**Product**
Round robot vacuum with a passive mop: it sweeps, sucks and wipes in one pass, and returns to its dock.

**Who it is for**
- Flats and family homes with hard floors, rugs, low furniture and stairs.
- 200,000 a year, built on our own appliance lines. Drive units must be testable before final assembly and replaceable with a screwdriver.

**Size and mass**
- Height: 90 mm at most.
- Width: 360 mm at most. Length with mop: 380 mm at most. Flexible bristles don't count.
- Mass: 3 kg at most.

**Cleaning**
- Sweeps at least 25 mm beyond the body's widest point on both sides.
- Suction: at least 1,000 Pa at the fan.
- Dust: 0.1 kg, with at least 0.3 L of room.
- Wiped width: at least 260 mm. The pad is wetted by hand.

**Driving**
- At least 0.25 m/s on hard floor.
- Climbs on to rugs 10 mm thick.
- Notices furniture at a push of 6 N or less, and stops at stair edges.

**Power**
- 14.4 V nominal, 15 W mean draw, 2.5 h per charge.
- Full charge within 8 h.

**Must work with our dock and remote**
- Dock supply: 19 V, 0.6 A.
- The dock's two sprung pins meet the robot 119.5 mm ahead of its centre, 86 mm apart and about 10 mm above the floor. Each lands within an area of 18 x 14 mm.
- The robot reads the dock's left and right infrared beams and the infrared remote.

**Care**
- Bin, filter, main brush, battery and mop come out without tools.

**Safety**
- IEC 60335-2-2 for the appliance, IEC 62133-2 for the battery.
- Battery enclosure of flame class V-0.

---

## What the floor asks for

I design for 2.6 kg, or 25.5 N. If the tyres carry two thirds, each has 8.5 N. A 68 mm tyre at a 10 mm edge has a lever of √(34² − 24²) = 24 mm, so it needs 8.5 × 24 = 0.20 N m. That sets the wheel drive.

A run takes 15 W × 2.5 h = 37.5 Wh. Four cells in series give 14.4 V. With 2.6 Ah cells they hold 37.4 Wh, enough for 2.5 h when new but only 2.0 h at 80 % of their capacity, so I take 3.5 Ah.

## Sharing out the disc

From nose to tail come caster, battery, roller and bin, with the wheels beside the roller. The 2 x 2 pack stands under the main board, whose underside is 58 mm up. The top is at 80 mm.

| Choice | Taken | Alternative | Why it loses |
|---|---|---|---|
| Wheels | Sprung arms, 25 mm drop | Fixed axles | The roller guard is only 4 mm above the floor; once it rests on an edge, fixed tyres lose their grip |
| Fan | Inside the bin | In the chassis behind the bin | The bin leaves rearward, so the fan would block it |
| Side sweeping | Two brushes | One brush | It leaves one side unswept, whichever wall the robot follows |
| Bumper | Floating front half with two switches | One central switch | It can't tell a left bump from a right one |

## Wheels that stay on the floor

Each gear case swings about its motor's axis, 50 mm ahead of the axle. The suspension spring pulls 7.3 N at a 34 mm lever with the wheel up: 7.3 × 34 / 50 = 5.0 N at the tyre. With the wheel down it still gives 4.1 × 33 / 46 = 2.9 N. Normal load exceeds 5 N, so the arm rests against its hood and the robot rides level.

A 3 W motor at 4,900 rpm gives 5.8 N mm. Four spur stages give 60.5:1; at 80 % efficiency that makes 0.28 N m, against 0.20 needed. The wheel turns at about 80 rpm, or 0.28 m/s. At a 0.5 N m peak, the last mesh carries 500 / 13.6 = 37 N. On 4.7 mm of 0.8 module teeth, with a form factor of 0.3, that is 33 MPa, half acetal's yield of about 65.

The output shaft runs in two bronze bushes and drives the hub by a 4.3 mm hexagon. The screw only retains the hub.

The caster swivels in a 20 mm sleeve, long enough to limit tilting and binding. Its acetal cup is also the thrust bearing.

## Moving dirt into the bin

The side brushes turn inward. Their tips reach 108 + 87 = 195 mm to each side of the centre line, 32 mm past the body's widest point.

The roller turns at 1,400 rpm. Its 8 W motor gives 9.1 N mm at 8,400 rpm; through 6:1 at 86 % this is 0.047 N m, against a rated 0.04. The bristles enter the floor by 0.5 mm and sweep dirt up a sloping rubber lip. A 104 x 13 mm duct leads into the bin, through mesh, foam and pleated paper to the fan. Foam seals close the joints at duct, filter and fan.

One roller end has a square peg that fits the drive's socket. The other swings down once the guard is off, so the user can clear hair without touching the gears.

## A bumper that senses, not brakes

The bumper moves 4 mm in fan-shaped slots, which also let it rock and yield sideways. Each return spring gives 3 N, 14 mm from its arm's pivot; the arm touches the bumper at 37 mm. Two arms push with 2.3 N at rest and 3.1 N at full stroke, before switch force and friction.

A 2.6 kg robot at 0.285 m/s carries 0.11 J. The springs absorb 2.7 N × 4 mm = 0.011 J. The rubber band, slots and furniture take the rest.

Five infrared pairs look through the bumper's window. Three drop sensors watch the nose and both sides.

## Current and leads

The mean current is about 1 A, and 4.8 A with all drives at peak; the pack's connectors carry 7 A. The fan draws 1.3 A at starting through 2 A spring contacts, so no lead has to be unplugged with the bin.

Leads plug in around the main board's edges. Switches have two-way plugs, brushes and fan three-way, and the dock five-way. A switch's plug therefore doesn't fit the sockets of the brushes, fan or dock. The roller's socket is two-way as well, but its driver holds the current to 1.5 A.

## Pieces for 200,000 a year

This volume pays for moulds and dies. Moulded walls are mostly 1.7 to 2.5 mm with 0.5 to 1° of draft; slides form the side openings.

| Pieces | Material | Process |
|---|---|---|
| Chassis, shells, bumper, wheel and roller housings, hatch and its latches, bin | PC-ABS V0 | Injection moulding |
| Gear cases, hubs, guard, filter frame, mop holder | ABS | Injection moulding |
| Gears | Acetal and PA6 | Injection moulding, pin gate |
| Caster cup, bumper arms; caster roller, guide bushes | Acetal; PA6 | Injection moulding |
| Button, sensor windows | PC | Injection moulding |
| Tyres | TPE | Moulded over the hubs |
| Roller core; brush hubs | ABS on a 304 steel pin; PP | Moulded, drilled, tufted |
| Motor pinions | Brass C360 | Turned and hobbed |
| Bushes | Sintered bronze | Pressed, sintered, oil-filled |
| Shafts, gear pins, caster stem | C10C steel | Cold headed |
| Charging pads | Brass C260, nickel plated | Stamped |
| Springs | 304 steel wire | Coiled |
| Seals, washers, mop pad | Foam, felt, fabric | Die cut |
| Lip; bumper band | EPDM | Extruded; moulded |

Motors, fan, battery and its foam pad, switches, connectors and pleated filter are bought. The boards are FR4.

## Building and opening it

1. Fit charging pads, drop sensors, caster and brush motors.
2. Screw in the tested wheel modules, then the roller module.
3. Add bumper arms, side covers, bumper and main board; plug in the leads.
4. Slide in the bin and screw on the top from below.
5. Fit brushes, battery, hatch, roller, guard and mop.

The bin's button moves 3 mm and the hatch latches 2.5 mm. The mop holder slides 11.4 mm aft to free its two hooks. Three screws hold each wheel module; the top and the main board come off first, and for the right module also the bumper and the side cover with the main switch.

## Verdicts and weak spots

| Target | Verdict |
|---|---|
| Height, width, length | Met: 80, 326 and 345 mm, with 90, 360 and 380 allowed; the mop reaches 17 mm behind the body |
| Mass | Met: 2.6 kg estimated, 3 kg allowed |
| Side sweep, wiped width | Met: 32 mm against 25; 290 mm of pile against 260 |
| Suction | Met at the fan by its rating: 1,200 Pa at 14.4 V, against 1,000; what is left as the pack's voltage falls has to be worked out |
| Dust | Room met: about 0.39 L gross against 0.3; how much it takes before the inlet chokes is to be tested |
| Speed | Met: 0.28 m/s against 0.25 |
| 10 mm rugs | Missed at a firm edge: the 25 mm caster needs 8.5 × 12.2 / 2.5 = 41 N of push, and the wheel drives give at most 2 × 500 / 34 = 29 N, even if the tyres don't slip. Soft rugs to be tested. The caster must grow until the tyres' grip can push it up the edge; its size has to be worked out, and it takes room from the battery and the main board, as the swivel must keep its long sleeve. The tyres also need a grip of 24 / 24 = 1.0 at that edge, so their tread has to be worked out |
| Bump force, stairs ahead | To be tested |
| Stairs behind | Missed: no drop sensor faces rearward, so reversing must stay short, and even then the robot can fall on someone. It needs drop sensors behind the wheels too; the mop must leave them a clear view, and the main board needs sockets for them |
| 2.5 h run | Met by the sum: 14.4 V × 3.5 Ah = 50.4 Wh, and at 15 W that lasts 3.4 h when new and 2.7 h at 80 % of the cells' capacity; to be tested. The mean draw isn't shown: the drives' 0.93 A and the electronics' 1.8 W already make about 15 W, so it has to be measured |
| 8 h charge | To be tested: 3.5 Ah / 0.5 A = 7 h plus the final taper |
| Dock and remote | Pin positions met: pads of 19.9 x 15.5 mm against 18 x 14, 119.5 mm ahead, 86 mm apart and 9.6 mm up. Charging takes 0.5 A of the dock's 0.6 A; whether the rest feeds the electronics is to be tested, as is infrared reception |
| Care without tools | Met: the bin has a button, the filter lies under its lid, the guard snaps off the roller, two latches free the battery and the mop slides off |
| Drive units testable and replaceable | Met: wheel and roller modules are built complete and screwed in |
| V-0 enclosure | To be tested: chassis, hatch, latches and keepers are PC-ABS V0 and the pad is a V-0 silicone foam, since ABS latches or a foam without a class would miss the need |
| IEC standards | To be tested |

These points stay open:

- Only about 0.13 L of the bin lies below its open inlet. Dust can spill when a full bin is tipped. The inlet needs a flap, which isn't in the model yet.
- Above (50 × 8.5 − 248) / 29 = 6.1 N of pull per wheel, the arm leaves its stop and lifts the body. How far the pivot must come down to prevent it has to be worked out.
- In a 0.5 N m jam, the 2.9 mm close-fitting length of the hub's hexagon sees about 56 MPa, too much for ABS to bear repeatedly. The hub needs a longer close fit or a stronger plastic.
- New roller felts may rub away about 0.6 W each. Their heat at the ABS collar needs testing.
- The caster's swivel friction is estimated at 1.45 N mm per newton of load, against 2.1 available from the floor. This also needs testing.

The model that follows doesn't have the larger caster, the rear drop sensors, the inlet flap, the lower pivots or the stronger hubs yet. All five hold up its release.

design.py (build123d, millimetres) builds the pieces and their assembly, and ends with product, the parts list, where each made piece names the folder of its shop programs. Its other words: bodies: what moves as one, the first standing still; joins: how the copies of a body hold; joints: a tree, each at 0 in the pose drawn; stops: copies that meet at the end of a range; couples: gears, screws, belts and cables; followers: pushed along until they touch; rolls: how it runs on the floor; springs: their two ends; cables: drawn only; order: each copy with the way it comes from, and how far; show: about six seconds of the product at work; along: threaded on before the wire is fixed; bends: pressed aside as the other moves; limbs: a latch, tab or flap that bends as part of its piece; yearly: how many are made in a year; spec: the ratings, loads, sizes and flows of such a product; drives: what moves each axis; tools: tool points with their payload. Part 1 of 4:

FILE: design.py
"""Round robot vacuum with a passive mop. The nose points to -y, and +x is the robot's left side."""

from functools import cache
from math import acos, atan2, cos, degrees, dist, pi, radians, sin, tan

from build123d import *


# Body
RADIUS, HEIGHT, WALL, SKIN = 162.5, 80, 2, 2.5
DRAFT, DEEP_DRAFT = 1, 0.6  # every upright wall leans
FLOOR_Z, FLOOR_TOP = 11, 13  # ground clearance
FLAT_R, NOSE_R, SIDE_R, RAMP = 134, 147, 151, 22
RIM_Z, LIP_Z, LIP_R, CURL_Z = 20, 17.8, 151.5, 24
COVER_R = 152.6
DECK_Z, COVER_Z, RIB_Z = 75, 77.5, 73.1
SEAM_Y, SEAM_ANGLE = -3.5, 128  # where the side covers meet the bumper and the bin
SHELL_WELLS, WELL_D, WELL_TOP = [(60, -98.7), (126.4, -37.7), (118.7, 76.2)], 7.6, 56
COVER_BOSSES, COVER_BOSS_Z = [(30, -134), (122, -58), (130, 63)], 70
SIDE_SCREW, SIDE_LUG_Z = (146.3, 44.6), 22.5
GROOVE_PITCH, GROOVE_DEPTH, GROOVE_SPAN = 3, 0.3, 120
BUTTON, BUTTON_D, BUTTON_TRAVEL = (0, -77), 22, 0.3
MAIN_SWITCH = (-158, 14, 47)
SIDES = (1, -1)  # left, right

# Holes for tapping screws of 2.9 and 2.2
PILOT, CLEAR, BOSS_D = 2.3, 3.3, 6.4
SMALL_PILOT, SMALL_CLEAR, SMALL_BOSS_D = 1.8, 2.5, 5

# Wheel modules
PIVOT_Y, PIVOT_Z, AXLE_Y, AXLE_Z, DROP = -38, 29, 12, 34, 29
TYRE_X, TYRE_D, TYRE_W, TREAD_BLOCKS, TREAD_DEPTH, HUB_D = 118.5, 68, 20, 20, 1.8, 58
SLOT_IN, SLOT_STEP, SLOT_OUT, SLOT_FRONT, SLOT_MID, SLOT_REAR = 100, 115, 140.5, -26.5, 34, 51
CASE_X, CASE_SEAM, CASE_W, CASE_WALL, COLLAR_R, TRUNNION_R = 101, 8, 16.8, 1.7, 14, 4
HOOD_TOP, GEAR_HOOD_TOP, HOOD_LUG_T = 72.3, 53, 2.5
HOOD_LUGS = {(91, -10): 26, (105, 41.5): 35, (146.4, 18): 26}
LEVER, SPRING_X, SPRING_POST_Y = (-7, 34), 107, 19
POST_D, POST_BARB, POST_BARB_W = 3.1, 1.2, 1.5  # the lever's post, and the barb that keeps the spring's hook on it
DROP_SWITCH = (106, -20.8)
PIVOT_PLAY, COLLAR_L, COLLAR_MOUTH, TRUNNION_MOUTH = 0.2, 5, 26.6, 7.5  # the arm snaps into two open rings of its hood, which saddles of the chassis close
WHEEL_MOTOR_D, WHEEL_MOTOR_L, WHEEL_MOTOR_HOLES, WHEEL_MOTOR_TURN, ENCODER_TURN = 24.4, 30.8, 17, 120, 35
MESHES = [(0.5, 13, 36), (0.5, 12, 37), (0.6, 12, 30), (0.8, 12, 34)]  # module, teeth of the pinion and of the wheel; 60.5:1 in all
SHIFT, BACKLASH, PIN_D, PIN_L, PIN_SEAT, PIN_KNURL = 0.3, 0.1, 2, 14, 2.1, 2.2
WHEEL_MOTOR_SHAFT, ROLLER_MOTOR_SHAFT, MOTOR_KNURL, MOTOR_THREAD_L = 2, 2.3, 0.05, 4
WHEEL_MOTOR_BOSS, ROLLER_MOTOR_BOSS = (6.4, 1.5), (10, 2.5)  # the front bearings of an RK-370 and an RS-385
GEAR_LEVELS, GEAR_WIDTHS, GEAR_LENGTHS, OUTPUT_LEVEL, WHEEL_PINION_L = (1.9, 4.1, 6.5), (2, 2.2, 3.5), (4.4, 5.9, 8.4), 10.2, 2.6
SHAFT_D, GEAR_SEAT_D, BUSH_D, BUSH_L, GEAR_PLAY = 5, 5.6, 8, 5, 0.1
HUB_HEX, HUB_SEAT, HUB_WEB, HUB_SCREW_D, HUB_TAP_DRILL, HUB_THREAD_L = 4.3, (22, 31), 1.8, 2.5, 2.05, 5.5  # the hub is screwed onto a hexagon

# Roller module
ROLLER_X, ROLLER_Y, ROLLER_Z, ROLLER_D = 6.5, 30, 18, 37  # the floor bends the bristles back by 0.5 mm
CORE_D, CORE_L, HAIR_DISC_D, HAIR_DISC_T = 13, 146, 24, 2
TUFT_ROWS, TUFT_PAIRS, TUFT_PITCH, TUFT_TWIST, TUFT_D, TUFT_DEPTH = 4, 16, 4.5, 6, 1.6, 3.2
TUNNEL_R, TUNNEL_LEFT, TUNNEL_RIGHT, TUNNEL_TOP = 20.5, 84.2, -72, 50.5
DUCT = (-46, 58, 34, 47)  # the opening into the bin (x, x, z, z)
ROLLER_LUGS, ROLLER_LUG_Z = [(-12, 1), (80, 1), (103, 50), (-103, 50)], 17
GUARD, MOUTH, GUARD_Z, GUARD_TABS = (-83, 96.5, 7, 53), (-70, 82, 11.3, 46.9), 4, (-40, 53)
LIP_Y, LIP_SLOPE, LIP_T, LIP_FOOT, LIP_L = 42.6, 55, 1.1, 49.4, 151.6  # the rubber scoop behind the roller
DRIVE_X, DRIVE_SEAM, DRIVE_W = -74, 7, 12.8
ROLLER_MOTOR, ROLLER_MOTOR_D, ROLLER_MOTOR_L, ROLLER_MOTOR_HOLES, ROLLER_MOTOR_TURN = (18, 34.5), 27.7, 46, 16, 104
DRIVE_MOUNTS = [(23.5, 10.5), (-13, 34)]
DRIVE_MODULE, DRIVE_TEETH, DRIVE_SHIFT = 0.6, (12, 36, 15, 30, 30), 0.15
ROLLER_PINION_LEVEL, ROLLER_PINION_L, COMPOUND_LEVEL, IDLER_LEVEL, IDLER_W = 3, 3.8, 2.9, 6.7, 4.2
PEG, PEG_CORNER, PEG_PLAY, SHOULDER_L, PEG_END, PIN_ENDS = 7, 1.2, 0.7, 4.4, 11.2, (12.4, 9)  # lengths from the core's ends
SOCKET_D, SOCKET_BUSH_D, SOCKET_MOUTH, SEAL_COLLAR, CAP_X, CAP, ROLLER_SWING = 13, 16, -2.4, (18, 2.8), 84.2, 12, 6.5
FELT_D, FELT_BORE, FELT_T = 18, 9, 3

# Side brushes
BRUSH, BRUSH_R, BRUSH_ANGLE = (108, -81), 87, 102
DOME_R, DOME_Z, DOME_RECESS, BRUSH_HUB_R, BRUSH_ARM_R, BRUSH_LUG_R, BRUSH_HUB_TOP = 30, 9.5, (15, 11), 14.3, 27, 17.5, 9
BRUSH_HUB_Z, BRUSH_SCREW_Z, BRUSH_SQUARE, BRUSH_SQUARE_Z = 4.6, 7.2, 5.6, (8.5, 12.8)
BUNDLE_D, BUNDLE_Z, BUNDLE_DEPTH, BUNDLE_RAKE = 3, 5.7, 10, 7  # the height at the arm's tip and the rake
SHORT_TUFT_Z, SHORT_TUFT_DEPTH = 7.2, 4
BRUSH_HOLES = [*[(angle, BUNDLE_D, BRUSH_ARM_R, BUNDLE_Z, BUNDLE_DEPTH, BUNDLE_RAKE) for angle in (0, 120, 240)],
               (60, TUFT_D, BRUSH_LUG_R, SHORT_TUFT_Z, SHORT_TUFT_DEPTH, 0)]  # angle, diameter, radius and height of the mouth, depth, rake
BRUSH_MOTOR_OFFSET, BRUSH_EARS, BRUSH_EAR_Z = 21, [(-28, 17), (-28, -17)], 22

# Caster, charging pads, drop sensors
CASTER_Y, CASTER_WELL_R, CASTER_ROOF, CASTER_TRAIL, CASTER_D, CASTER_W = -117, 24, 34, 7, 25, 23
CASTER_AXLE_D, CASTER_AXLE_L, STEM_D, STEM_TOP = 2.5, 28, 4, 54  # the stem's sleeve is long, so that a side push at the floor doesn't bind it
CONTACT, CONTACT_L, CONTACT_W, CONTACT_T, CONTACT_TAB, PLINTH_Z = (43, -119.5), 20.5, 15.5, 0.4, 4, 10
CONTACT_BEND, CONTACT_FOLD = 0.4, 2.6
DROP_STATIONS, POD_Z, DROP_BOARD_Z = [(0, 147), (72, 144.5), (-72, 144.5)], 14, 22
DROP_FLANGE, DROP_BOARD_T, DROP_STUD, DROP_STUD_D = 0.9, 1.2, 10.7, 1.4

# Battery and hatch
HATCH_Y, HATCH_L, HATCH_W, HATCH_R = -62, 108, 59, 6
LATCH_IN, LATCH_W, LATCH_TRAVEL = 39.4, 21.4, 2.5
KEEPER_PEGS = [(47.5, 19.8), (47.5, -19.8)]
CELL_D, PACK_L, PACK_Z, BATTERY_ROOF = 18.5, 67, 15, 52.2  # the well for a pack of four 18650 cells
BATTERY_SOCKET, PLUG_BAY = (43, HATCH_Y, 35.4), (48, 18)  # behind the hatch, in a bay beside the pack that leaves room for two fingers; the plug's latch faces the pack's well
SPRING_D, SPRING_WIRE, SPRING_L = 4, 0.4, 11  # the five small return springs

# Bumper
BUMPER_END, BUMPER_TRAVEL, TAB_Z, TAB_T = -8, 4, 28, 4
BUMPER_SWAY, BUMPER_ROCK = (2, 3), 0.7  # how far a push on the flank moves it across and aft, and its rocking
BAND_Z, BAND_T, BAND_SPAN = (28, 36), 2.5, 83
BUMPER_POSTS = [(41, 140), (60, 141)]  # angle from the nose and radius
ARM_PIVOT, ARM_TIP, ARM_Z, ARM_SPRING, BUMP_SWITCH = (34, -137), (36.9, -2.9), 34, 14, (63, -126.5)
WINDOW_X, WINDOW_Z = 130, (44, 58)
STRIP_POSTS, STRIP_POST_R, SENSOR_BOARD_Z, SENSOR_BOARD_R, SENSOR_BOARD_SPAN = (-45, -9, 9, 45), 154.5, 44, (149, 158.8), 52
SENSOR_LEAD, SENSOR_SOCKET_R, SENSOR_ROOF, SENSOR_WALL = 20, 139.5, 55.6, 1.2
SENSOR_PAIRS, DOCK_EYES, SIDE_EYES = {-38: 1.2, -26: 1.2, 0: 4, 26: 1.2, 38: 1.2}, 1.45, 49.3  # angles of the pairs and from each to its lamp and receiver; of the dock's receivers
SWITCH_PEGS, SWITCH_PEG_D, LEVER_PIVOT, LEVER_SWING = 6.5, 2.05, (-5.5, -4), 19  # the mounting and the lever of a D2F-L microswitch

# Bin
BAY_X, BAY_CORNER, BAY_ANGLE = 96, 69, 42
BIN_FRONT, BIN_Z, BIN_TOP, BULKHEAD = 55, 13.2, 70, 106
BIN_WELL, HINGE_Y, HINGE_Z = (84, 121), 112, 68.3
FILTER_X, FILTER_Y, FILTER_DEPTH = 50, 88.8, 14.45
FAN_Y, FAN_Z, FAN_R = 110, 41.8, 25.5
BIN_LATCH_Y, BIN_LATCH_TRAVEL, BIN_SPRING = 156.3, 3, (0, 149, 57)
CATCH_Y, CATCH_Z, BARB_L, BARB_GRIP = 146, 73.3, 6.5, 2.3
GRIP_X, GRIP_Y, GRIP_Z = 20, 146, (33, 46)  # the finger well under the release button
LID_LUG, LID_TAB_Y, LID_TAB_T, LID_GRIP, LID_TAB_BEND = (6, 54.1, 58), 53.3, 1.5, 0.8, 5

# Mop: circles that its outline runs round; a negative radius is a hollow
MOP = [(98, 50.5, 4.5), (118, 49, -15), (119, 95, 30), (0, -6.5, 186), (-119, 95, 30), (-118, 49, -15), (-98, 50.5, 4.5)]
PAD_T, PAD_Z, BINDING_W, HOLDER_Z = 3, -0.5, 4, 4  # the floor presses the pile in by 0.5 mm
MOP_HOOK, HOOK_W, HOOK_L, MOP_SLIDE, DETENT, DETENT_RAMP = (110.2, 57.2), 5.5, 11.3, 11.4, 0.85, 50
FASTENERS = [(-60, 90), (60, 90), (0, 145)]

# Main board, with JST PH sockets and a Micro-Fit 3.0 header for the pack
BOARD_Y, BOARD_Z, BOARD_L, BOARD_W, BOARD_T = -77, 58, 170, 88, 1.6
BOARD_POSTS, PEG_DEPTH = [(78, -115), (44, -40)], 4.6  # the front posts stand clear of the bumper's board at full stroke; the header's peg lies so far behind its mouth
# So that their leads can't be swapped, switches have two-way plugs, brushes and fan three-way ones and the dock a five-way one, wired on the outer ways
SOCKETS = {  # name: edge (the way its mouth faces), place along that edge, pins
    "left wheel": ((0, 1), 62, 6), "right wheel": ((0, 1), -62, 6), "roller": ((0, 1), -20, 2), "battery": ((0, 1), 4, 3), "fan": ((0, 1), 26, 3),
    "left lift": ((1, 0), -50, 2), "left drop": ((1, 0), -80, 4), "left brush": ((1, 0), -102, 3),
    "right lift": ((-1, 0), -50, 2), "main switch": ((-1, 0), -63, 2), "right drop": ((-1, 0), -80, 4), "right brush": ((-1, 0), -102, 3),
    "left bump": ((0, -1), 64, 2), "right bump": ((0, -1), -64, 2), "dock": ((0, -1), -40, 5), "nose drop": ((0, -1), -14, 4), "obstacle": ((0, -1), 16, 10)}
SOCKET_TYPES = {name: "PH3" if pins == 3 and name != "battery" else pins for name, (_, _, pins) in SOCKETS.items()}

CUT, KEEP = Mode.SUBTRACT, Mode.INTERSECT


# ---------------------------------------------------------------- places

def polar(radius, angle, about=(0, 0)):
    return about[0] + radius * cos(radians(angle)), about[1] + radius * sin(radians(angle))


def from_nose(angle, radius):
    """A place on the plan, at an angle from the nose toward the left side."""
    return polar(radius, angle - 90)


def bearing(a, b):
    return degrees(atan2(b[1] - a[1], b[0] - a[0]))


def between(a, to_a, b, to_b):
    """The centre of a gear that meshes with two others, on the right of the line from a to b."""
    span = dist(a, b)
    return polar(to_a, bearing(a, b) - degrees(acos((to_a ** 2 + span ** 2 - to_b ** 2) / (2 * to_a * span))), a)


def meshed(driver, phase, teeth, driven, driven_teeth):
    """How far a gear is turned so that its gap faces its driver's tooth."""
    line = bearing(driver, driven)
    return line + 180 + 180 / driven_teeth - (phase - line) * teeth / driven_teeth


def pairs(points):
    return [(side * x, y) for x, y in points for side in SIDES]


def across(side, x, y, z, turn=0):
    """The place of a piece whose own z points outboard."""
    return Pos(side * x, y, z) * Plane.YZ.location * Rot(0, 0, turn) * Rot(90 - 90 * side, 0, 0)


def lean(height, draft=DEEP_DRAFT):
    return height * tan(radians(draft))


def ramp(radius):
    return FLOOR_Z + (radius - FLAT_R) * tan(radians(RAMP))


SPANS = [module * (small + large) / 2 for module, small, large in MESHES]
AXLE = (AXLE_Y - PIVOT_Y, AXLE_Z - PIVOT_Z)
PINS = [polar(SPANS[0], 30)]
PINS.append(polar(SPANS[1], 16, PINS[0]))
PINS.append(between(PINS[1], SPANS[2], AXLE, SPANS[3]))
PHASES = [0]
for driver, driven, (_, teeth, driven_teeth) in zip([(0, 0), *PINS], [*PINS, AXLE], MESHES):
    PHASES.append(meshed(driver, PHASES[-1], teeth, driven, driven_teeth))
CASE_OUTLINE = [(0, 0, COLLAR_R), (18.5, -20.3, -12), (*AXLE, 17), (*PINS[1], 12.4)]
CASE_EARS = [(-16.6, 0), polar(19.6, -100, AXLE), polar(19.6, 40, AXLE)]
WHEEL_MOTOR_SCREWS = [polar(side * WHEEL_MOTOR_HOLES / 2, WHEEL_MOTOR_TURN) for side in SIDES]

COMPOUND = polar(DRIVE_MODULE * sum(DRIVE_TEETH[:2]) / 2, 194, ROLLER_MOTOR)
IDLER = between((0, 0), DRIVE_MODULE * sum(DRIVE_TEETH[3:]) / 2, COMPOUND, DRIVE_MODULE * sum(DRIVE_TEETH[2:4]) / 2)
DRIVE_PHASES = [0, meshed((0, 0), 0, DRIVE_TEETH[4], IDLER, DRIVE_TEETH[3])]
DRIVE_PHASES.append(meshed(IDLER, DRIVE_PHASES[1], DRIVE_TEETH[3], COMPOUND, DRIVE_TEETH[2]))
DRIVE_PHASES.append(meshed(COMPOUND, DRIVE_PHASES[2], DRIVE_TEETH[1], ROLLER_MOTOR, DRIVE_TEETH[0]))
DRIVE_OUTLINE = [(0, 0, 11.9), (*ROLLER_MOTOR, 14), (*COMPOUND, 13.6)]
DRIVE_EARS = [polar(16.6, -10, ROLLER_MOTOR), polar(16.6, 95, ROLLER_MOTOR), (-13.4, 16)]
ROLLER_MOTOR_SCREWS = [polar(side * ROLLER_MOTOR_HOLES / 2, ROLLER_MOTOR_TURN, ROLLER_MOTOR) for side in SIDES]
DRIVE = Plane((DRIVE_X, ROLLER_Y, ROLLER_Z), x_dir=(0, -1, 0), z_dir=(-1, 0, 0)).location
TUFTS = [(side * (k + 0.5) * TUFT_PITCH, 360 * row / TUFT_ROWS - 128 + k * TUFT_TWIST) for row in range(TUFT_ROWS) for k in range(TUFT_PAIRS) for side in SIDES]
DROP_PLACES = [Rot(0, 0, angle) * Pos(0, -radius) for angle, radius in DROP_STATIONS]
TAB_POSTS = [from_nose(*post) for post in BUMPER_POSTS]
DROP_PADS = [(8.2, 1.3), (8.2, -1.3), (-8.2, 1.3), (-8.2, -1.3)]  # where the wires are soldered
SENSOR_POSTS = [from_nose(angle, STRIP_POST_R) for angle in STRIP_POSTS]
SENSOR_SOCKET = Rot(0, 0, SENSOR_LEAD) * Pos(0, -SENSOR_SOCKET_R, SENSOR_BOARD_Z + BOARD_T) * Rot(0, 0, 180)
HEADER_PEG = (SOCKETS["battery"][1], BOARD_Y + BOARD_W / 2 - 0.5 - PEG_DEPTH)
BAY_CONTACT = Pos(*polar(12, BAY_ANGLE, (BAY_X, BAY_CORNER)), BIN_TOP) * Rot(0, 0, BAY_ANGLE)


# ---------------------------------------------------------------- sketches

def disc(diameter, at=(0, 0)):
    with BuildSketch(mode=Mode.PRIVATE) as sketch:
        with Locations(at):
            Circle(diameter / 2)
    return sketch.sketch


def discs(diameter, points):
    return [disc(diameter, at) for at in points]


def rect(x0, x1, y0, y1, corner=0):
    with BuildSketch(mode=Mode.PRIVATE) as sketch:
        with Locations(((x0 + x1) / 2, (y0 + y1) / 2)):
            Rectangle(abs(x1 - x0), abs(y1 - y0))
        if corner:
            fillet(sketch.vertices(), corner)
    return sketch.sketch


def centred(length, width, corner=0, at=(0, 0)):
    return rect(at[0] - length / 2, at[0] + length / 2, at[1] - width / 2, at[1] + width / 2, corner)


def outline(*corners):
    """A polygon; a corner's third number is its radius."""
    with BuildSketch(mode=Mode.PRIVATE) as sketch:
        Polygon(*[corner[:2] for corner in corners], align=None)
        for corner in corners:
            if len(corner) > 2:
                fillet(sketch.vertices().sort_by_distance((*corner[:2], 0))[0], corner[2])
    return sketch.sketch


def hexagon(flats):
    with BuildSketch(mode=Mode.PRIVATE) as sketch:
        RegularPolygon(flats / 2, 6, major_radius=False)
    return sketch.sketch


def belt(circles, grow=0):
    """The outline of a belt that runs anticlockwise round circles (x, y, radius), moved outward by grow."""
    circles = [(x, y, radius + grow) for x, y, radius in circles]
    normals = [bearing(a, b) - degrees(acos((a[2] - b[2]) / dist(a[:2], b[:2]))) for a, b in zip(circles, circles[1:] + circles[:1])]
    with BuildSketch(mode=Mode.PRIVATE) as sketch:
        with BuildLine():
            for k, (*centre, radius) in enumerate(circles):
                start, end, following = normals[k - 1], normals[k], circles[(k + 1) % len(circles)]
                sweep = (end - start) % 360 - 360 * (radius < 0)
                ThreePointArc(*[polar(radius, start + sweep * part, centre) for part in (0, 0.5, 1)])
                Line(polar(radius, end, centre), polar(following[2], end, following))
        make_face()
    return sketch.sketch


def link(a, b, width):
    return belt([(*a, width / 2), (*b, width / 2)])


def stadium(length, width):
    return link(((width - length) / 2, 0), ((length - width) / 2, 0), width)


def sector(inner, outer, start, end):
    """Part of a ring, between two angles from the nose."""
    with BuildSketch(mode=Mode.PRIVATE) as sketch:
        with BuildLine():
            for radius in (inner, outer):
                ThreePointArc(*[from_nose(angle, radius) for angle in (start, (start + end) / 2, end)])
            for angle in (start, end):
                Line(from_nose(angle, inner), from_nose(angle, outer))
        make_face()
    return sketch.sketch


def both(sketch):
    return [sketch, sketch.mirror(Plane.YZ)]


def teeth_outline(module, count, shift):
    """Spur teeth of 20 degrees, the first on +x."""
    pressure, pitch = radians(20), module * count / 2
    base, tip, root = pitch * cos(pressure), pitch + module * (1 + shift), pitch - module * (1.25 - shift)
    involute = lambda angle: tan(angle) - angle
    thickness = module * (pi / 2 + 2 * shift * tan(pressure)) - BACKLASH / 2
    half = lambda radius: degrees(thickness / 2 / pitch + involute(pressure) - involute(acos(min(base / radius, 1))))
    flank, edges = (root, (root + tip) / 2, tip), []
    for k in range(count):
        rise, fall = ([polar(radius, 360 * k / count + way * half(radius)) for radius in flank] for way in (-1, 1))
        edges += [Edge.make_three_point_arc(*rise), Edge.make_line(rise[2], fall[2]), Edge.make_three_point_arc(*fall[::-1]),
                  Edge.make_line(fall[0], polar(root, 360 * (k + 1) / count - half(root)))]
    return Face(Wire(edges))


# ---------------------------------------------------------------- features

def drafted(sketch, start, end, draft=None):
    """Extrusions from one level to another that narrow by their draft; those to 3 mm have none."""
    height = abs(end - start)
    if draft is None:
        draft = 0 if height < 3.01 else DRAFT if height < 20 else DEEP_DRAFT
    solids = []
    for face in [face for each in (sketch if isinstance(sketch, list) else [sketch]) for face in each.faces()]:
        solid = Solid.extrude(face.translate((0, 0, start)), (0, 0, end - start))
        if draft:
            walls = [wall for wall in solid.faces() if abs(wall.normal_at().Z) < 0.5]
            solid = solid.draft(walls, Plane((0, 0, start), z_dir=(0, 0, end - start)), draft)
        solids.append(solid)
    return solids


def pad(sketch, start, end, draft=None, mode=Mode.ADD, on=Plane.XY):
    add([solid.moved(on.location) for solid in drafted(sketch, start, end, draft)], mode=mode)


def pocket(sketch, start, end, draft=None, on=Plane.XY):
    pad(sketch, start, end, draft, CUT, on)


def holes(diameter, points, start, end, on=Plane.XY):
    pad(discs(diameter, points), start, end, 0, CUT, on)


def turned(*profile, mode=Mode.ADD, span=None):
    """Revolves (radius, z) corners about z: all round, or over a span of angles from the nose."""
    start, end = span or (90, 450)
    revolve(Rot(0, 0, start - 90) * Plane.XZ.location * outline(*profile), Axis.Z, end - start, mode=mode)


def rod(diameter, start, end, lead=0.3):
    """A round bar with a lead-in at both ends."""
    radius = diameter / 2
    turned((0, start), (radius - lead, start), (radius, start + lead), (radius, end - lead), (radius - lead, end), (0, end))


def pilots(points, top, bottom, diameter=PILOT):
    """Holes for tapping screws, with a lead-in."""
    way = 1 if bottom > top else -1
    pocket(discs(diameter, points), top, bottom, DEEP_DRAFT)
    pocket(discs(diameter + 0.6, points), top, top + 0.4 * way, 45)


def seat(diameter, points, mouth, floor, land=2.9):
    """A bore that narrows by its draft to a plain land at the floor."""
    grip = floor + (land if mouth > floor else -land)
    holes(diameter, points, grip, floor)
    pocket(discs(diameter, points), grip, mouth, -DEEP_DRAFT)


def fin(x0, x1, *profile):
    """A wall with a profile in y and z, drafted on both sides."""
    levels = [corner[1] for corner in profile]
    with BuildPart(mode=Mode.PRIVATE) as wall:
        pad(outline(*profile), x0 - 1, x1 + 1, 0, on=Plane.YZ)
        pad(rect(x0, x1, -200, 200), min(levels), max(levels) + 1, DEEP_DRAFT, KEEP)
    add(wall.part)


def buttress(plan, within, start, end):
    """The root of a lug on a leaning wall: its ends are plain, and its face is drafted."""
    with BuildPart(mode=Mode.PRIVATE) as root:
        pad(plan, start, end, 0)
        pad(within, start, end, DRAFT, KEEP)
    add(root.part)


def hood(x0, x1, y0, y1, z0, z1, corner, edge=0):
    """A drafted box whose top is rounded fore and aft, and along its sides by edge."""
    solid = drafted(rect(x0, x1, y0, y1), z0, z1)[0]
    solid = solid.fillet(corner, solid.edges().group_by(Axis.Z)[-1].filter_by(Axis.X))
    return solid.fillet(edge, [solid.edges().group_by(Axis.Z)[-1].sort_by(Axis.X)[k] for k in (0, -1)]) if edge else solid


def mirrored(shape, plane):
    with BuildPart() as part:
        add(shape)
        mirror(about=plane, mode=Mode.REPLACE)
    return part.part


REAR = Plane((0, 0, 0), x_dir=(1, 0, 0), z_dir=(0, -1, 0))  # sketch in x and z; its levels are -y


# ---------------------------------------------------------------- body

def brush_dome(inset):
    """The round boss over a side brush, or its hollow."""
    with BuildPart(mode=Mode.PRIVATE) as dome:
        with BuildSketch(Plane.XZ):
            add(outline((0, DOME_Z + inset), (DOME_R - 6 - inset / 3, DOME_Z + inset, 14 - inset), (DOME_R - inset, FLOOR_Z + inset * 0.9, 2.5 - inset / 2),
                        (DOME_R + 0.3 - inset, RIM_Z + 1), (0, RIM_Z + 1)))
            add(outline((0, 0), (DOME_RECESS[0] + inset + 0.6, 0), (DOME_RECESS[0] + inset, DOME_RECESS[1] + inset), (0, DOME_RECESS[1] + inset)), mode=CUT)  # the recess in which the hub turns
        revolve(axis=Axis.Z)
    return [dome.part.moved(Pos(*at)) for at in pairs([BRUSH])]


def chassis_plan(inset):
    plan = disc(2 * (NOSE_R - inset)) + (disc(2 * (SIDE_R - inset)) & rect(-200, 200, SEAM_Y + inset, 200))
    return plan + discs(33 - 2 * inset, pairs([BRUSH]))


def bay(gap=0):
    """The bin's room between the two horns."""
    corner = (BAY_X - gap, BAY_CORNER + gap * 0.45)
    far = polar(120, BAY_ANGLE, corner)
    return outline((corner[0], BIN_FRONT + gap - 0.4), corner, far, (far[0], 200), (-far[0], 200), (-far[0], far[1]), (-corner[0], corner[1]), (-corner[0], BIN_FRONT + gap - 0.4))


def wheel_slot(grow=0):
    return rect(SLOT_IN - grow, SLOT_OUT + grow, SLOT_FRONT - grow, SLOT_MID + grow, 1.5 + grow) + rect(SLOT_STEP - grow, SLOT_OUT + grow, 0, SLOT_REAR + grow, 1 + grow)


def dovetail(grow, back, face):
    """The plan of a contact block, or of its notch in a wall."""
    half = [(5.1 + grow, back), (5.1 + grow, -2.5), (5.1 + grow + 0.4 * (face + 2.5), face)]
    return outline(*half, *[(-x, y) for x, y in reversed(half)])


def on_hatch(length, width, corner=0):
    return centred(length, width, corner, (0, HATCH_Y))


def make_chassis():
    wells, posts = pairs(SHELL_WELLS), pairs(BOARD_POSTS)
    ears = pairs([(BRUSH[0] + x, BRUSH[1] + y) for x, y in BRUSH_EARS])
    plinths = [centred(27, 22, 2, at) for at in pairs([CONTACT])]
    pods = [place * stadium(27, 9.6) for place in DROP_PLACES]
    finger = [Pos(side * HATCH_L / 2, HATCH_Y, FLOOR_Z - 7) for side in SIDES]
    with BuildPart(mode=Mode.PRIVATE) as room:
        turned((0, FLOOR_TOP), (FLAT_R - 0.4, FLOOR_TOP), (160, ramp(160) + 2.2), (160, 30), (0, 30))
        add(brush_dome(WALL))
        pad([centred(23.4, 18.4, 1, at) for at in pairs([CONTACT])], RIM_Z, PLINTH_Z + WALL)
        pad(chassis_plan(WALL), RIM_Z + 1, 5, mode=KEEP)
    with BuildPart(mode=Mode.PRIVATE) as under:
        turned((0, -20), (170, -20), (170, ramp(170)), (FLAT_R, FLOOR_Z), (0, FLOOR_Z))
        add(brush_dome(0), mode=CUT)
        pocket(plinths, RIM_Z, PLINTH_Z)
        pocket([centred(26.2, 21.2, 1.6, at) - centred(23.8, 18.8, 0.6, at) for at in pairs([CONTACT])], PLINTH_Z + 0.1, PLINTH_Z - 0.3)  # a bead frames each pad
        pocket(disc(2 * CASTER_WELL_R + 5, (0, CASTER_Y)), RIM_Z, FLOOR_Z, 3)
    with BuildPart() as part:
        # the dish
        pad(chassis_plan(0), 5, RIM_Z, DEEP_DRAFT)
        add(room.part, mode=CUT)
        # horns, curbs round the wheels, and the cradles that keep the wheel arms in their rings
        horn = (bay(-2.8) - bay()) & disc(2 * SIDE_R - 1) & rect(-200, 200, BIN_FRONT + 2, 200)
        pad(horn, FLOOR_Z, DECK_Z, 0.5)
        pad(both(wheel_slot(1.8) - rect(SLOT_IN, CASE_X + CASE_W + 0.3, -40, SLOT_FRONT + 5) & disc(2 * SIDE_R - 0.6)), FLOOR_Z, RIM_Z, 0.5)
        pad(both(rect(SLOT_IN - 3.5, SLOT_IN, PIVOT_Y - 15, PIVOT_Y + 17)), FLOOR_Z, PIVOT_Z - 6.5, 0.5)
        pad(both(rect(CASE_X + CASE_W + 0.4, 120.9, PIVOT_Y - 7, SLOT_FRONT - 2)), FLOOR_Z, PIVOT_Z - TRUNNION_R - 0.3, 0.5)
        pad(both(rect(120, 123.5, PIVOT_Y - 4, PIVOT_Y + 4.6)), FLOOR_Z, PIVOT_Z - TRUNNION_R - 0.5)
        for side in SIDES:
            holes(2 * COLLAR_R + 0.6, [(PIVOT_Y, PIVOT_Z)], side * (SLOT_IN - 4), side * (SLOT_IN + 0.2), Plane.YZ)
        # hatch pocket, battery well, caster well
        pad(on_hatch(HATCH_L + 3.6, HATCH_W + 3.6, HATCH_R + 1.8), FLOOR_Z, FLOOR_TOP + 1.8, 0)
        pad(on_hatch(HATCH_L - 0.2, HATCH_W - 0.2, HATCH_R), FLOOR_TOP, 25.3)
        pad(on_hatch(PACK_L + 7, 2 * CELL_D + 6.4, 5), 24, BATTERY_ROOF + WALL)
        x, y, z = BATTERY_SOCKET
        pad(rect(PACK_L / 2 + 2, PLUG_BAY[0] + 1.8, y - PLUG_BAY[1] - 2, y + PLUG_BAY[1] + 2), 24, z + 2.6)
        with Locations(*finger):
            Sphere(15, rotation=(0, 0, 90))
        pad(disc(2 * CASTER_WELL_R + 4, (0, CASTER_Y)), FLOOR_Z, CASTER_ROOF + WALL)
        pad(disc(8.4, (0, CASTER_Y)), CASTER_ROOF, STEM_TOP)
        # wells, bosses and posts
        pad(discs(WELL_D + 3.6, wells), FLOOR_Z, WELL_TOP)
        for lug, level in HOOD_LUGS.items():
            pad(discs(BOSS_D + 0.2, pairs([lug])), FLOOR_Z, level)
        pad(discs(BOSS_D, ROLLER_LUGS), FLOOR_Z + 1, ROLLER_LUG_Z)
        pad(link((ROLLER_LUGS[0][0], -7.2), ROLLER_LUGS[0], 1.4), FLOOR_Z + 1, ROLLER_LUG_Z - 1)
        pad(discs(BOSS_D, ears), FLOOR_Z, BRUSH_EAR_Z)
        pad([disc(BOSS_D + 1, at) + centred(11, 1.8, 0, at) for at in pairs(TAB_POSTS)], DOME_Z, TAB_Z)
        pad(both(link(TAB_POSTS[1], from_nose(BUMPER_POSTS[1][0], NOSE_R - 3.6), 5.4)), DOME_Z, RIM_Z)
        pad(discs(BOSS_D + 0.4, pairs([ARM_PIVOT])), FLOOR_Z, ARM_Z)
        pad(discs(SMALL_BOSS_D + 0.8, posts[:2]), FLOOR_Z, BOARD_Z)
        pad(discs(SMALL_BOSS_D + 0.6, posts[2:]), 24, BOARD_Z)
        pegs = pairs([(BUMP_SWITCH[0] + way * SWITCH_PEGS / 2, BUMP_SWITCH[1]) for way in SIDES])
        pad(discs(4, pegs), FLOOR_Z, ARM_Z - 0.8)
        pad(discs(SWITCH_PEG_D, pegs), ARM_Z - 1, ARM_Z + 2.1, 0)
        x, y = ARM_PIVOT[0] + ARM_SPRING, ARM_PIVOT[1] + 1.5 + SPRING_L  # the seats of the bumper's springs
        pad(both(rect(x - 4.2, x + 4.2, y - 5, y + 2)), PLINTH_Z + 1, ARM_Z + 5)
        pocket(both(rect(x - 2.3, x + 2.3, y - 8, y + 0.08)), ARM_Z + 5, ARM_Z + 0.1)
        pocket(both(rect(x - 2.1, x + 2.1, y - 6, y - 1.8)), ARM_Z + 1, FLOOR_TOP + 1)
        pad(both(rect(143, 145.7, 30, 40.8)), FLOOR_Z, SIDE_LUG_Z + 8.5, 0.5)
        pad(both(belt([(*SIDE_SCREW, 2.6), (144.1, 40.7, 1.1)])), SIDE_LUG_Z, SIDE_LUG_Z + 8.5)
        pad(disc(3, BUTTON), BATTERY_ROOF + 1, BOARD_Z)
        pad(disc(3.4, (3, CASTER_Y + 12)), CASTER_ROOF + 1, BOARD_Z)
        pad(rect(-60, 60, -21, -19.4) + [rect(-60, 60, -8, -6.4), *[rect(x - 0.8, x + 0.8, -32, -7) for x in (-45, -22, 0, 22, 45)]], FLOOR_Z + 1, FLOOR_TOP + 6)
        # the underside and what opens from it
        add(under.part, mode=CUT)
        add(drafted(pods, POD_Z + 3, POD_Z) + drafted(pods, POD_Z + 3, DROP_BOARD_Z - 1))
        pocket(both(wheel_slot()), FLOOR_Z - 0.1, RIM_Z + 0.1, 0.5)
        pocket(on_hatch(HATCH_L, HATCH_W, HATCH_R), FLOOR_Z - 1, FLOOR_TOP)
        pocket(on_hatch(HATCH_L - 4, HATCH_W - 4, HATCH_R - 2), FLOOR_TOP, 23.3)
        pocket(on_hatch(PACK_L + 3, 2 * CELL_D + 2.4, 3), 23, BATTERY_ROOF)
        grips = [rect(x - 0.8, x + 0.8, HATCH_Y + way * (CELL_D - 0.22), HATCH_Y + way * (CELL_D + 2)) for x in (-15, 15) for way in SIDES]
        grips += [centred(2.14, 1.6, 0, at) for at in pairs([(PACK_L / 2 + 1, HATCH_Y + way * CELL_D / 2) for way in SIDES])]
        pad(grips, BATTERY_ROOF, BATTERY_ROOF - 15)  # crush ribs that grip the pack
        with Locations(*finger):
            Sphere(13, rotation=(0, 0, 90), mode=CUT)
        pocket(both(rect(HATCH_L / 2 - 4, HATCH_L / 2 + 0.5, HATCH_Y - 18.2, HATCH_Y + 18.2)), 26, FLOOR_TOP)
        pocket([rect(side * (HATCH_L / 2 - 1), side * (HATCH_L / 2 + 3), HATCH_Y + way * 13.2, HATCH_Y + way * 18.1) for side in SIDES for way in SIDES], FLOOR_TOP + 3, FLOOR_TOP)
        x, y, z = BATTERY_SOCKET
        pocket(rect(PACK_L / 2 - 1, PLUG_BAY[0], y - PLUG_BAY[1], y + PLUG_BAY[1]), 23, z + 0.6)
        pocket(rect(x - 4.5, x + 0.1, y - 6.4, y + 6.4), z + 0.3, z + 3)
        pocket(disc(2 * CASTER_WELL_R, (0, CASTER_Y)), FLOOR_Z - 0.1, CASTER_ROOF)
        seat(STEM_D + 0.25, [(0, CASTER_Y)], STEM_TOP, CASTER_ROOF)
        pocket(discs(WELL_D, wells), FLOOR_Z - 0.1, WELL_TOP - WALL)
        holes(CLEAR, wells, WELL_TOP - 3, WELL_TOP + 1)
        holes(12, pairs([BRUSH]), DOME_Z, DOME_RECESS[1] + WALL + 1)
        for top, floor, draft in ((DROP_BOARD_Z, DROP_BOARD_Z - 3.9, 0), (DROP_BOARD_Z - 3.9, POD_Z + WALL, DRAFT)):
            pocket([place * stadium(24, 6.4) for place in DROP_PLACES], top, floor, draft)
        pocket([place * stadium(21.8, 5) for place in DROP_PLACES], POD_Z + WALL, POD_Z - 1, 0)
        pocket([centred(1.3, CONTACT_TAB + 0.4, 0, (x + way * (CONTACT_L / 2 + 0.65), y)) for x, y in pairs([CONTACT]) for way in SIDES], PLINTH_Z - 1, RIM_Z, 0)
        pocket(both(disc(8, SIDE_SCREW) + rect(142.6, 150, 40.3, SIDE_SCREW[1])), FLOOR_Z, SIDE_LUG_Z, 0.5)
        x, y = MOP_HOOK  # the slots of the mop's hooks, and the grooves of their detents
        pocket(both(rect(x - HOOK_W / 2 - 0.2, x + HOOK_W / 2 + 0.2, y - 0.2, y + MOP_SLIDE + 3.4)), FLOOR_Z - 0.5, FLOOR_TOP + 0.5)
        pocket(both(rect(x - HOOK_W / 2 - 0.2, x + HOOK_W / 2 + 0.1, y - HOOK_L + 0.2, y - HOOK_L + 2.9)), FLOOR_TOP + 0.5, FLOOR_TOP - DETENT)
        # the roller's opening with the bump under its gears, and the bin's bay with its two ledges
        with BuildPart(mode=Mode.PRIVATE) as bump:
            pad(disc(28, (ROLLER_Y, ROLLER_Z)), -98, GUARD[0], 0, on=Plane.YZ)
            pad(rect(-98, GUARD[0] + 1, 0, 60), FLOOR_Z + 1, 0, mode=KEEP)
        add(bump.part)
        with BuildPart(mode=Mode.PRIVATE) as hollow:
            pad(disc(24.4, (ROLLER_Y, ROLLER_Z)), -96, GUARD[0] + 1, 0, on=Plane.YZ)
            pad(rect(-96, GUARD[0] + 2, 0, 60), FLOOR_TOP + 1, 0, mode=KEEP)
        add(hollow.part, mode=CUT)
        pocket(rect(GUARD[0] - 0.3, GUARD[1] + 0.3, GUARD[2] - 0.3, GUARD[3] + 1), 3, FLOOR_TOP + 0.5, 0)
        pocket(outline((90, GUARD[3]), (90, 96), (96, 102), (200, 102), (200, 200), (-200, 200), (-200, 102), (-96, 102), (-90, 96), (-90, GUARD[3])), FLOOR_Z - 1, RIM_Z + 1, 0)
        pocket(bay(), FLOOR_TOP, RIM_Z + 1, 0)
        pocket(bay() - rect(-101, 101, 0, 110), FLOOR_Z - 1, FLOOR_TOP + 1, 0)
        add(drafted(dovetail(0.03, -4, 1), DECK_Z + 1 - BIN_TOP, -8, 0.5)[0].moved(BAY_CONTACT), mode=CUT)
        # pilot holes
        for lug, level in HOOD_LUGS.items():
            pilots(pairs([lug]), level, level - 8)
        pilots(ROLLER_LUGS, ROLLER_LUG_Z, FLOOR_Z + 0.95, SMALL_PILOT)
        pilots(ears, BRUSH_EAR_Z, FLOOR_TOP + 1)
        for post, floor in zip(TAB_POSTS, (17, 13.5)):
            pilots(pairs([post]), TAB_Z, floor)
        pilots(pairs([ARM_PIVOT]), ARM_Z, ARM_Z - 14)
        pilots(posts, BOARD_Z, BOARD_Z - 8, SMALL_PILOT)
        holes(SMALL_PILOT, pairs([SIDE_SCREW]), SIDE_LUG_Z - 1, SIDE_LUG_Z + 9)
    return part.part


def curl(top):
    """The section of the rounded lower edge that bumper and side covers share, up to a level."""
    foot = RADIUS - lean(DECK_Z - CURL_Z) * (top > CURL_Z)
    rise = lean(top - CURL_Z) + 0.05
    return [(LIP_R, LIP_Z), (foot - 0.1, LIP_Z, 5), (foot + rise - 0.05, top), (foot + rise - 0.05 - SKIN, top), (foot - SKIN - 0.1, LIP_Z + WALL, 3), (LIP_R, LIP_Z + WALL)]


@cache
def make_left_side_cover():
    with BuildPart() as part:
        turned(*curl(DECK_Z), span=(85, SEAM_ANGLE + 3))
        ribs = lambda inner, outer, half: [sector(inner, outer, angle - half, angle + half) for angle in (89.6, 102, 116, 125.5)]
        pad(ribs(154.6, 159.6, 0.41), LIP_Z + 1.5, LIP_Z + 4, DRAFT)
        pad(ribs(154.7, 161.4, 0.38), LIP_Z + 4, DECK_Z, 0.5)
        pad(ribs(155.3, 159.8, 0.2), DECK_Z, DECK_Z + 1.7, DRAFT)
        pad(rect(100, 200, SEAM_Y, 200) - bay(), DECK_Z + 2, LIP_Z - 1, 0.5, KEEP)
        pad(rect(LIP_R + 0.3, 158.3, SEAM_Y + 0.4, SEAM_Y + 3), LIP_Z + 1.6, LIP_Z + 3.4)
        pad(rect(LIP_R + 0.3, 156.8, BUMPER_END - 2, SEAM_Y + 3), LIP_Z + 3.4, LIP_Z + 5.2)  # closes the bumper's gap from inside
        pad(disc(7.6, SIDE_SCREW), LIP_Z, SIDE_LUG_Z, 3)
        pocket(disc(5, SIDE_SCREW), LIP_Z, LIP_Z + 2.7, 3)
        holes(SMALL_CLEAR, [SIDE_SCREW], LIP_Z, SIDE_LUG_Z + 1)
    return part.part


def make_right_side_cover():
    x, y, z = MAIN_SWITCH
    with BuildPart() as part:
        add(make_left_side_cover())
        mirror(about=Plane.YZ, mode=Mode.REPLACE)
        pad(rect(x + 2.2, -200, y - 8.6, y + 8.6) & disc(2 * RADIUS - 2.6), CURL_Z - 2.5, z + 12)
        pad(rect(x + 2.3, x - 1.6, y - 8.7, y + 8.7), LIP_Z + 1.2, CURL_Z - 2.5, DRAFT)
        pocket(rect(y - 6.4, y + 6.4, CURL_Z + 1, z + 10, 2), -RADIUS - 1, x, 2, Plane.YZ)
        pocket(centred(8.6, 13.6, 0, (y, z)), x - 0.2, x + 2.8, 0, Plane.YZ)  # cut-out for a KCD11 rocker
    return part.part

def make_top_shell():
    bosses, cups = pairs(SHELL_WELLS), pairs(COVER_BOSSES)
    sides = rect(-200, 200, SEAM_Y, 200) - bay()
    with BuildPart(mode=Mode.PRIVATE) as rims:
        turned((COVER_R - 1, DECK_Z), (155, DECK_Z), (155, COVER_Z), (RADIUS - SKIN, COVER_Z), (RADIUS - SKIN, DECK_Z), (RADIUS, DECK_Z), (RADIUS - 0.1, HEIGHT, 1.2),
               (COVER_R + 0.35, HEIGHT), (COVER_R + 0.3, COVER_Z), (COVER_R - 1, COVER_Z))
        pad(sides, DECK_Z, HEIGHT + 0.5, mode=KEEP)
    with BuildPart() as part:
        pad(disc(2 * 145.6) + (disc(2 * COVER_R) & rect(-200, 200, SEAM_Y, 200)), DECK_Z, COVER_Z)
        add(rims.part)
        ribs = [rect(x - 0.6, x + 0.6, -140, 140) for x in (-90, -54, -18, 18, 54, 90)] + [rect(-140, 140, y - 0.6, y + 0.6) for y in (-108, -48, -10, 22, 100, 124)]
        pad((ribs[0] + ribs[1:]) & disc(2 * 139), DECK_Z, RIB_Z)
        pad([sector(143.2, 145.4, -88, 88), rect(-BAY_X, BAY_X, BIN_FRONT - 6.8, BIN_FRONT - 4.5)], DECK_Z, BOARD_Z + 6)
        pad(rect(-14, 14, CATCH_Y, CATCH_Y + 2), DECK_Z, CATCH_Z)  # the bin's catch
        pocket(rect(-7, 7, CATCH_Y - BARB_L, CATCH_Y), COVER_Z, DECK_Z)
        pad(discs(BOSS_D + 0.4, bosses), DECK_Z, WELL_TOP, DEEP_DRAFT)
        pilots(bosses, WELL_TOP, WELL_TOP + 9)
        pocket(discs(3.8, bosses), COVER_Z, WELL_TOP + 8.5)
        pad(discs(9.4, cups), DECK_Z, COVER_BOSS_Z - 1.6)
        pocket(discs(6, cups), COVER_Z, COVER_BOSS_Z)
        holes(SMALL_CLEAR, cups, COVER_BOSS_Z - 2, COVER_BOSS_Z + 1)
        pad(disc(BUTTON_D + 8, BUTTON), DECK_Z, DECK_Z - 1.5)
        holes(BUTTON_D + 4.6, [BUTTON], COVER_Z, DECK_Z - 0.1)
        holes(BUTTON_D - 2, [BUTTON], COVER_Z, RIB_Z)
    return part.part


def make_top_cover():
    bosses = pairs(COVER_BOSSES)
    grooves = [corner for radius in range(15, 149, GROOVE_PITCH) for corner in ((radius - 1, HEIGHT + 0.1), (radius, HEIGHT - GROOVE_DEPTH), (radius + 1, HEIGHT + 0.1))]
    with BuildPart(mode=Mode.PRIVATE) as texture:
        turned((14, HEIGHT + 1), *grooves, (grooves[-1][0], HEIGHT + 1), span=(-GROOVE_SPAN, GROOVE_SPAN))
        holes(BUTTON_D + 9, [BUTTON], COVER_Z, HEIGHT + 2)
    with BuildPart() as part:
        turned((0, COVER_Z), (COVER_R, COVER_Z), (COVER_R, HEIGHT, 0.5), (0, HEIGHT))
        add(texture.part, mode=CUT)
        holes(BUTTON_D + 0.4, [BUTTON], COVER_Z, HEIGHT)
        pad(discs(SMALL_BOSS_D + 0.4, bosses), COVER_Z, COVER_BOSS_Z)
        pilots(bosses, COVER_BOSS_Z, COVER_Z - 0.3, SMALL_PILOT)
    return part.part


def make_button():
    radius, foot, flange = BUTTON_D / 2, BOARD_Z + BOARD_T + 5, COVER_Z - 0.4  # it stands on the switch, clear of cover and shell
    with BuildPart() as part:
        turned((0, foot), (1.6, foot), (1.8, COVER_Z), (radius - 1.8, COVER_Z), (radius - 1.8, flange - 1.2), (radius + 2, flange - 1.2), (radius + 2, flange), (radius, flange), (radius, HEIGHT, 0.6), (0, HEIGHT))
    return part.part


# ---------------------------------------------------------------- bumper

def bumper_radius(z):
    return RADIUS - lean(z - CURL_Z)


def make_bumper():
    lip = COVER_Z - 0.4
    inside = bumper_radius(lip - WALL) - SKIN
    with BuildPart() as part:
        turned((RADIUS, CURL_Z), (bumper_radius(HEIGHT), HEIGHT, 1.5), (COVER_R + 4.7, HEIGHT, 0.5), (COVER_R + 4.6, lip), (150, lip), (150, lip - WALL), (inside, lip - WALL, 1), (RADIUS - SKIN, CURL_Z), span=(-89, 89))
        pad(rect(-200, 200, -200, BUMPER_END), CURL_Z, HEIGHT + 1, 0.5, KEEP)
        pocket(rect(-WINDOW_X, WINDOW_X, *WINDOW_Z, 4), RADIUS + 1, 90, 0, REAR)
    return part.part


def make_window():
    low, high = WINDOW_Z
    band = lambda *corners: turned(*[(bumper_radius(z) - depth, z) for z, depth in corners], span=(-70, 70))
    with BuildPart(mode=Mode.PRIVATE) as flange:
        band((high - 2, SKIN), (high + 3, SKIN), (high + 2.9, SKIN + 1.8), (high - 1.9, SKIN + 1.8))
        pad(rect(-WINDOW_X + 3, WINDOW_X - 3, 0, HEIGHT), RADIUS, 85, DRAFT, KEEP, REAR)
    with BuildPart() as part:
        band((low + 0.3, 0.1), (high - 0.3, 0.1), (high - 0.1, SKIN), (low + 0.1, SKIN))
        pad(rect(-WINDOW_X + 0.1, WINDOW_X - 0.1, low - 0.8, high + 0.8, 6), 92, RADIUS + 1, DEEP_DRAFT, KEEP, REAR)
        add(flange.part)
    return part.part


def make_bumper_band():
    low, high = BAND_Z
    with BuildPart() as part:
        turned((bumper_radius(low), low), (RADIUS + BAND_T, low, 1.5), (RADIUS + BAND_T, high, 1.5), (bumper_radius(high), high), span=(-BAND_SPAN, BAND_SPAN))
        pocket(both(outline(from_nose(BAND_SPAN + 0.1, RADIUS + 0.8), from_nose(BAND_SPAN - 2, RADIUS + BAND_T + 0.4), from_nose(BAND_SPAN + 0.1, RADIUS + 6))), low - 1, high + 1, 0)
    return part.part


def bumper_slot(x, y, radius):
    """A fan-shaped slot: its flanks centre the bumper, and turn a push from the side into a slide aft."""
    sway, aft = BUMPER_SWAY
    return belt([(x, y, radius), (x - sway, y - aft, radius), (x, y - BUMPER_TRAVEL, radius), (x + sway, y - aft, radius)])


def make_bumper_strip():
    with BuildPart() as part:
        turned(*curl(CURL_Z), span=(-89, 89))
        inside = RADIUS - SKIN
        turned((inside - 1.6, LIP_Z + 1.6), (inside + 0.1, LIP_Z + 3), (inside + 0.1, CURL_Z), (inside - 0.1, CURL_Z), (inside - 0.15, CURL_Z + 1.5), (inside - 1.3, CURL_Z + 1.5), span=(-84, 84))
        pad(rect(-200, 200, -200, BUMPER_END), CURL_Z + 2, LIP_Z - 1, 0.5, KEEP)
        notches = [place * outline((-21, 4), (-13.5, -9.3, 3), (13.5, -9.3, 3), (21, 4)) for place in DROP_PLACES]
        pocket(notches + discs(38, pairs([(BRUSH[0], BRUSH[1] - 3)])), LIP_Z - 0.5, LIP_Z + 2.5)
        for (angle, radius), side in [(post, side) for post in BUMPER_POSTS for side in SIDES]:
            x, y = from_nose(side * angle, radius)
            with BuildPart(mode=Mode.PRIVATE) as riser:
                turned((LIP_R - 0.1, LIP_Z + 1), (LIP_R + 2.2, LIP_Z + 1), (LIP_R + 1.9, TAB_Z + 2.2, 1.5), (radius + 4, TAB_Z + 2.2), (radius + 4, TAB_Z + 0.2), (LIP_R - 0.3, TAB_Z + 0.2), span=(side * angle - 3, side * angle + 3))
                pad(sector(radius, RADIUS, side * angle - 2, side * angle + 2), LIP_Z, TAB_Z + 3, mode=KEEP)
            add(riser.part)
            pad(bumper_slot(x, y, 5.5), TAB_Z + 0.2, TAB_Z + 0.2 + TAB_T)
        pocket([bumper_slot(x, y, 2.7) for x, y in pairs(TAB_POSTS)], TAB_Z + 0.2 + TAB_T, TAB_Z, 0.5)
        pad(discs(SMALL_BOSS_D, SENSOR_POSTS), LIP_Z + 1, SENSOR_BOARD_Z, 0.5)
        pilots(SENSOR_POSTS, SENSOR_BOARD_Z, SENSOR_BOARD_Z - 8, SMALL_PILOT)
    return part.part


def make_guide_bush():
    with BuildPart() as part:
        turned((1.6, 0), (2.3, 0), (2.5, 0.3), (2.55, TAB_T + 0.4), (6.5, TAB_T + 0.4), (6.5, TAB_T + 1.6), (1.6, TAB_T + 1.6))
    return part.part


def make_bumper_arm():
    with BuildPart() as part:
        plan = disc(9.6) + rect(0, ARM_TIP[0], -1.5, 1.5) + disc(6, ARM_TIP)
        pad(plan - disc(5.45) - disc(2.4, ARM_TIP), -TAB_T / 2, TAB_T / 2, 0)
        pad(disc(2.8, (ARM_SPRING, 0)), -1, -4.5, 5, on=REAR)
    return part.part


def make_sensor_board():
    with BuildPart() as part:
        pad(sector(SENSOR_BOARD_R[0] - 2, SENSOR_BOARD_R[1], -SENSOR_BOARD_SPAN, SENSOR_BOARD_SPAN), 0, BOARD_T)  # its tracks run behind the hood
        pad(Rot(0, 0, SENSOR_LEAD) * centred(25, 14, 1, (0, -SENSOR_SOCKET_R - 6.5)), 0, BOARD_T)
        holes(2.4, SENSOR_POSTS, 0, BOARD_T)
    return part.part


def make_sensor_hood():
    """It gives each lamp and receiver a cell of its own, up to the window. The wall at the nose parts the dock's left beam from its right."""
    foot, roof, inner, outer = SENSOR_BOARD_Z + BOARD_T, SENSOR_ROOF - SENSOR_WALL, SENSOR_BOARD_R[0], RADIUS - SKIN - 0.7
    walls = {*[angle + way * (apart + 1.2) for angle, apart in SENSOR_PAIRS.items() for way in SIDES], *SENSOR_PAIRS, *[way * angle for angle in (2.8, SENSOR_BOARD_SPAN - 0.4) for way in SIDES]}
    with BuildPart() as part:
        pad(sector(inner, outer, -SENSOR_BOARD_SPAN, SENSOR_BOARD_SPAN), roof, SENSOR_ROOF)
        pad(sector(inner, inner + SENSOR_WALL, -SENSOR_BOARD_SPAN, SENSOR_BOARD_SPAN), roof, foot, DEEP_DRAFT)
        pad([Rot(0, 0, angle) * rect(-SENSOR_WALL / 2, SENSOR_WALL / 2, -inner - 0.5, 0.05 - outer) for angle in sorted(walls)], roof, foot, DEEP_DRAFT)
        pad([disc(7.4, post) + Rot(0, 0, angle) * rect(-2.5, 2.5, -inner - 0.5, -STRIP_POST_R) for post, angle in zip(SENSOR_POSTS, STRIP_POSTS)], roof, foot, DEEP_DRAFT)
        pocket(discs(5, SENSOR_POSTS), SENSOR_ROOF, foot + SENSOR_WALL)
        holes(SMALL_CLEAR, SENSOR_POSTS, foot - 1, roof)
    return part.part


def make_microswitch():
    with BuildPart() as part:
        pad(rect(-6.4, 6.4, -4.5, 2, 0.4), 0, 5.8, 0)
        pad([centred(0.9, 3, 0, (x, 3.4)) for x in (-5, 0, 5)], 2.6, 3.2)
        holes(2, pairs([(SWITCH_PEGS / 2, 0)]), 0, 5.8)
        pocket(centred(1.4, 1.6, 0, LEVER_PIVOT), 0.8, 5, 0)
        holes(0.7, [LEVER_PIVOT], 0.2, 5.6)
    return part.part


def make_switch_lever():
    x, y = LEVER_PIVOT
    with BuildPart() as part:
        pad(outline((x - 0.15, y), (x - 0.15, y - 1.1), (6.4, -9), (6.5, -8.7), (x + 0.15, y - 0.9), (x + 0.15, y)), 0.9, 4.9, 0)
        pad(disc(0.6, LEVER_PIVOT), 0.3, 5.5, 0)
    return part.part


def make_return_spring():
    with BuildPart() as part:
        pad(disc(SPRING_D) - disc(SPRING_D - 2 * SPRING_WIRE), 0, SPRING_L, 0)
    return part.part
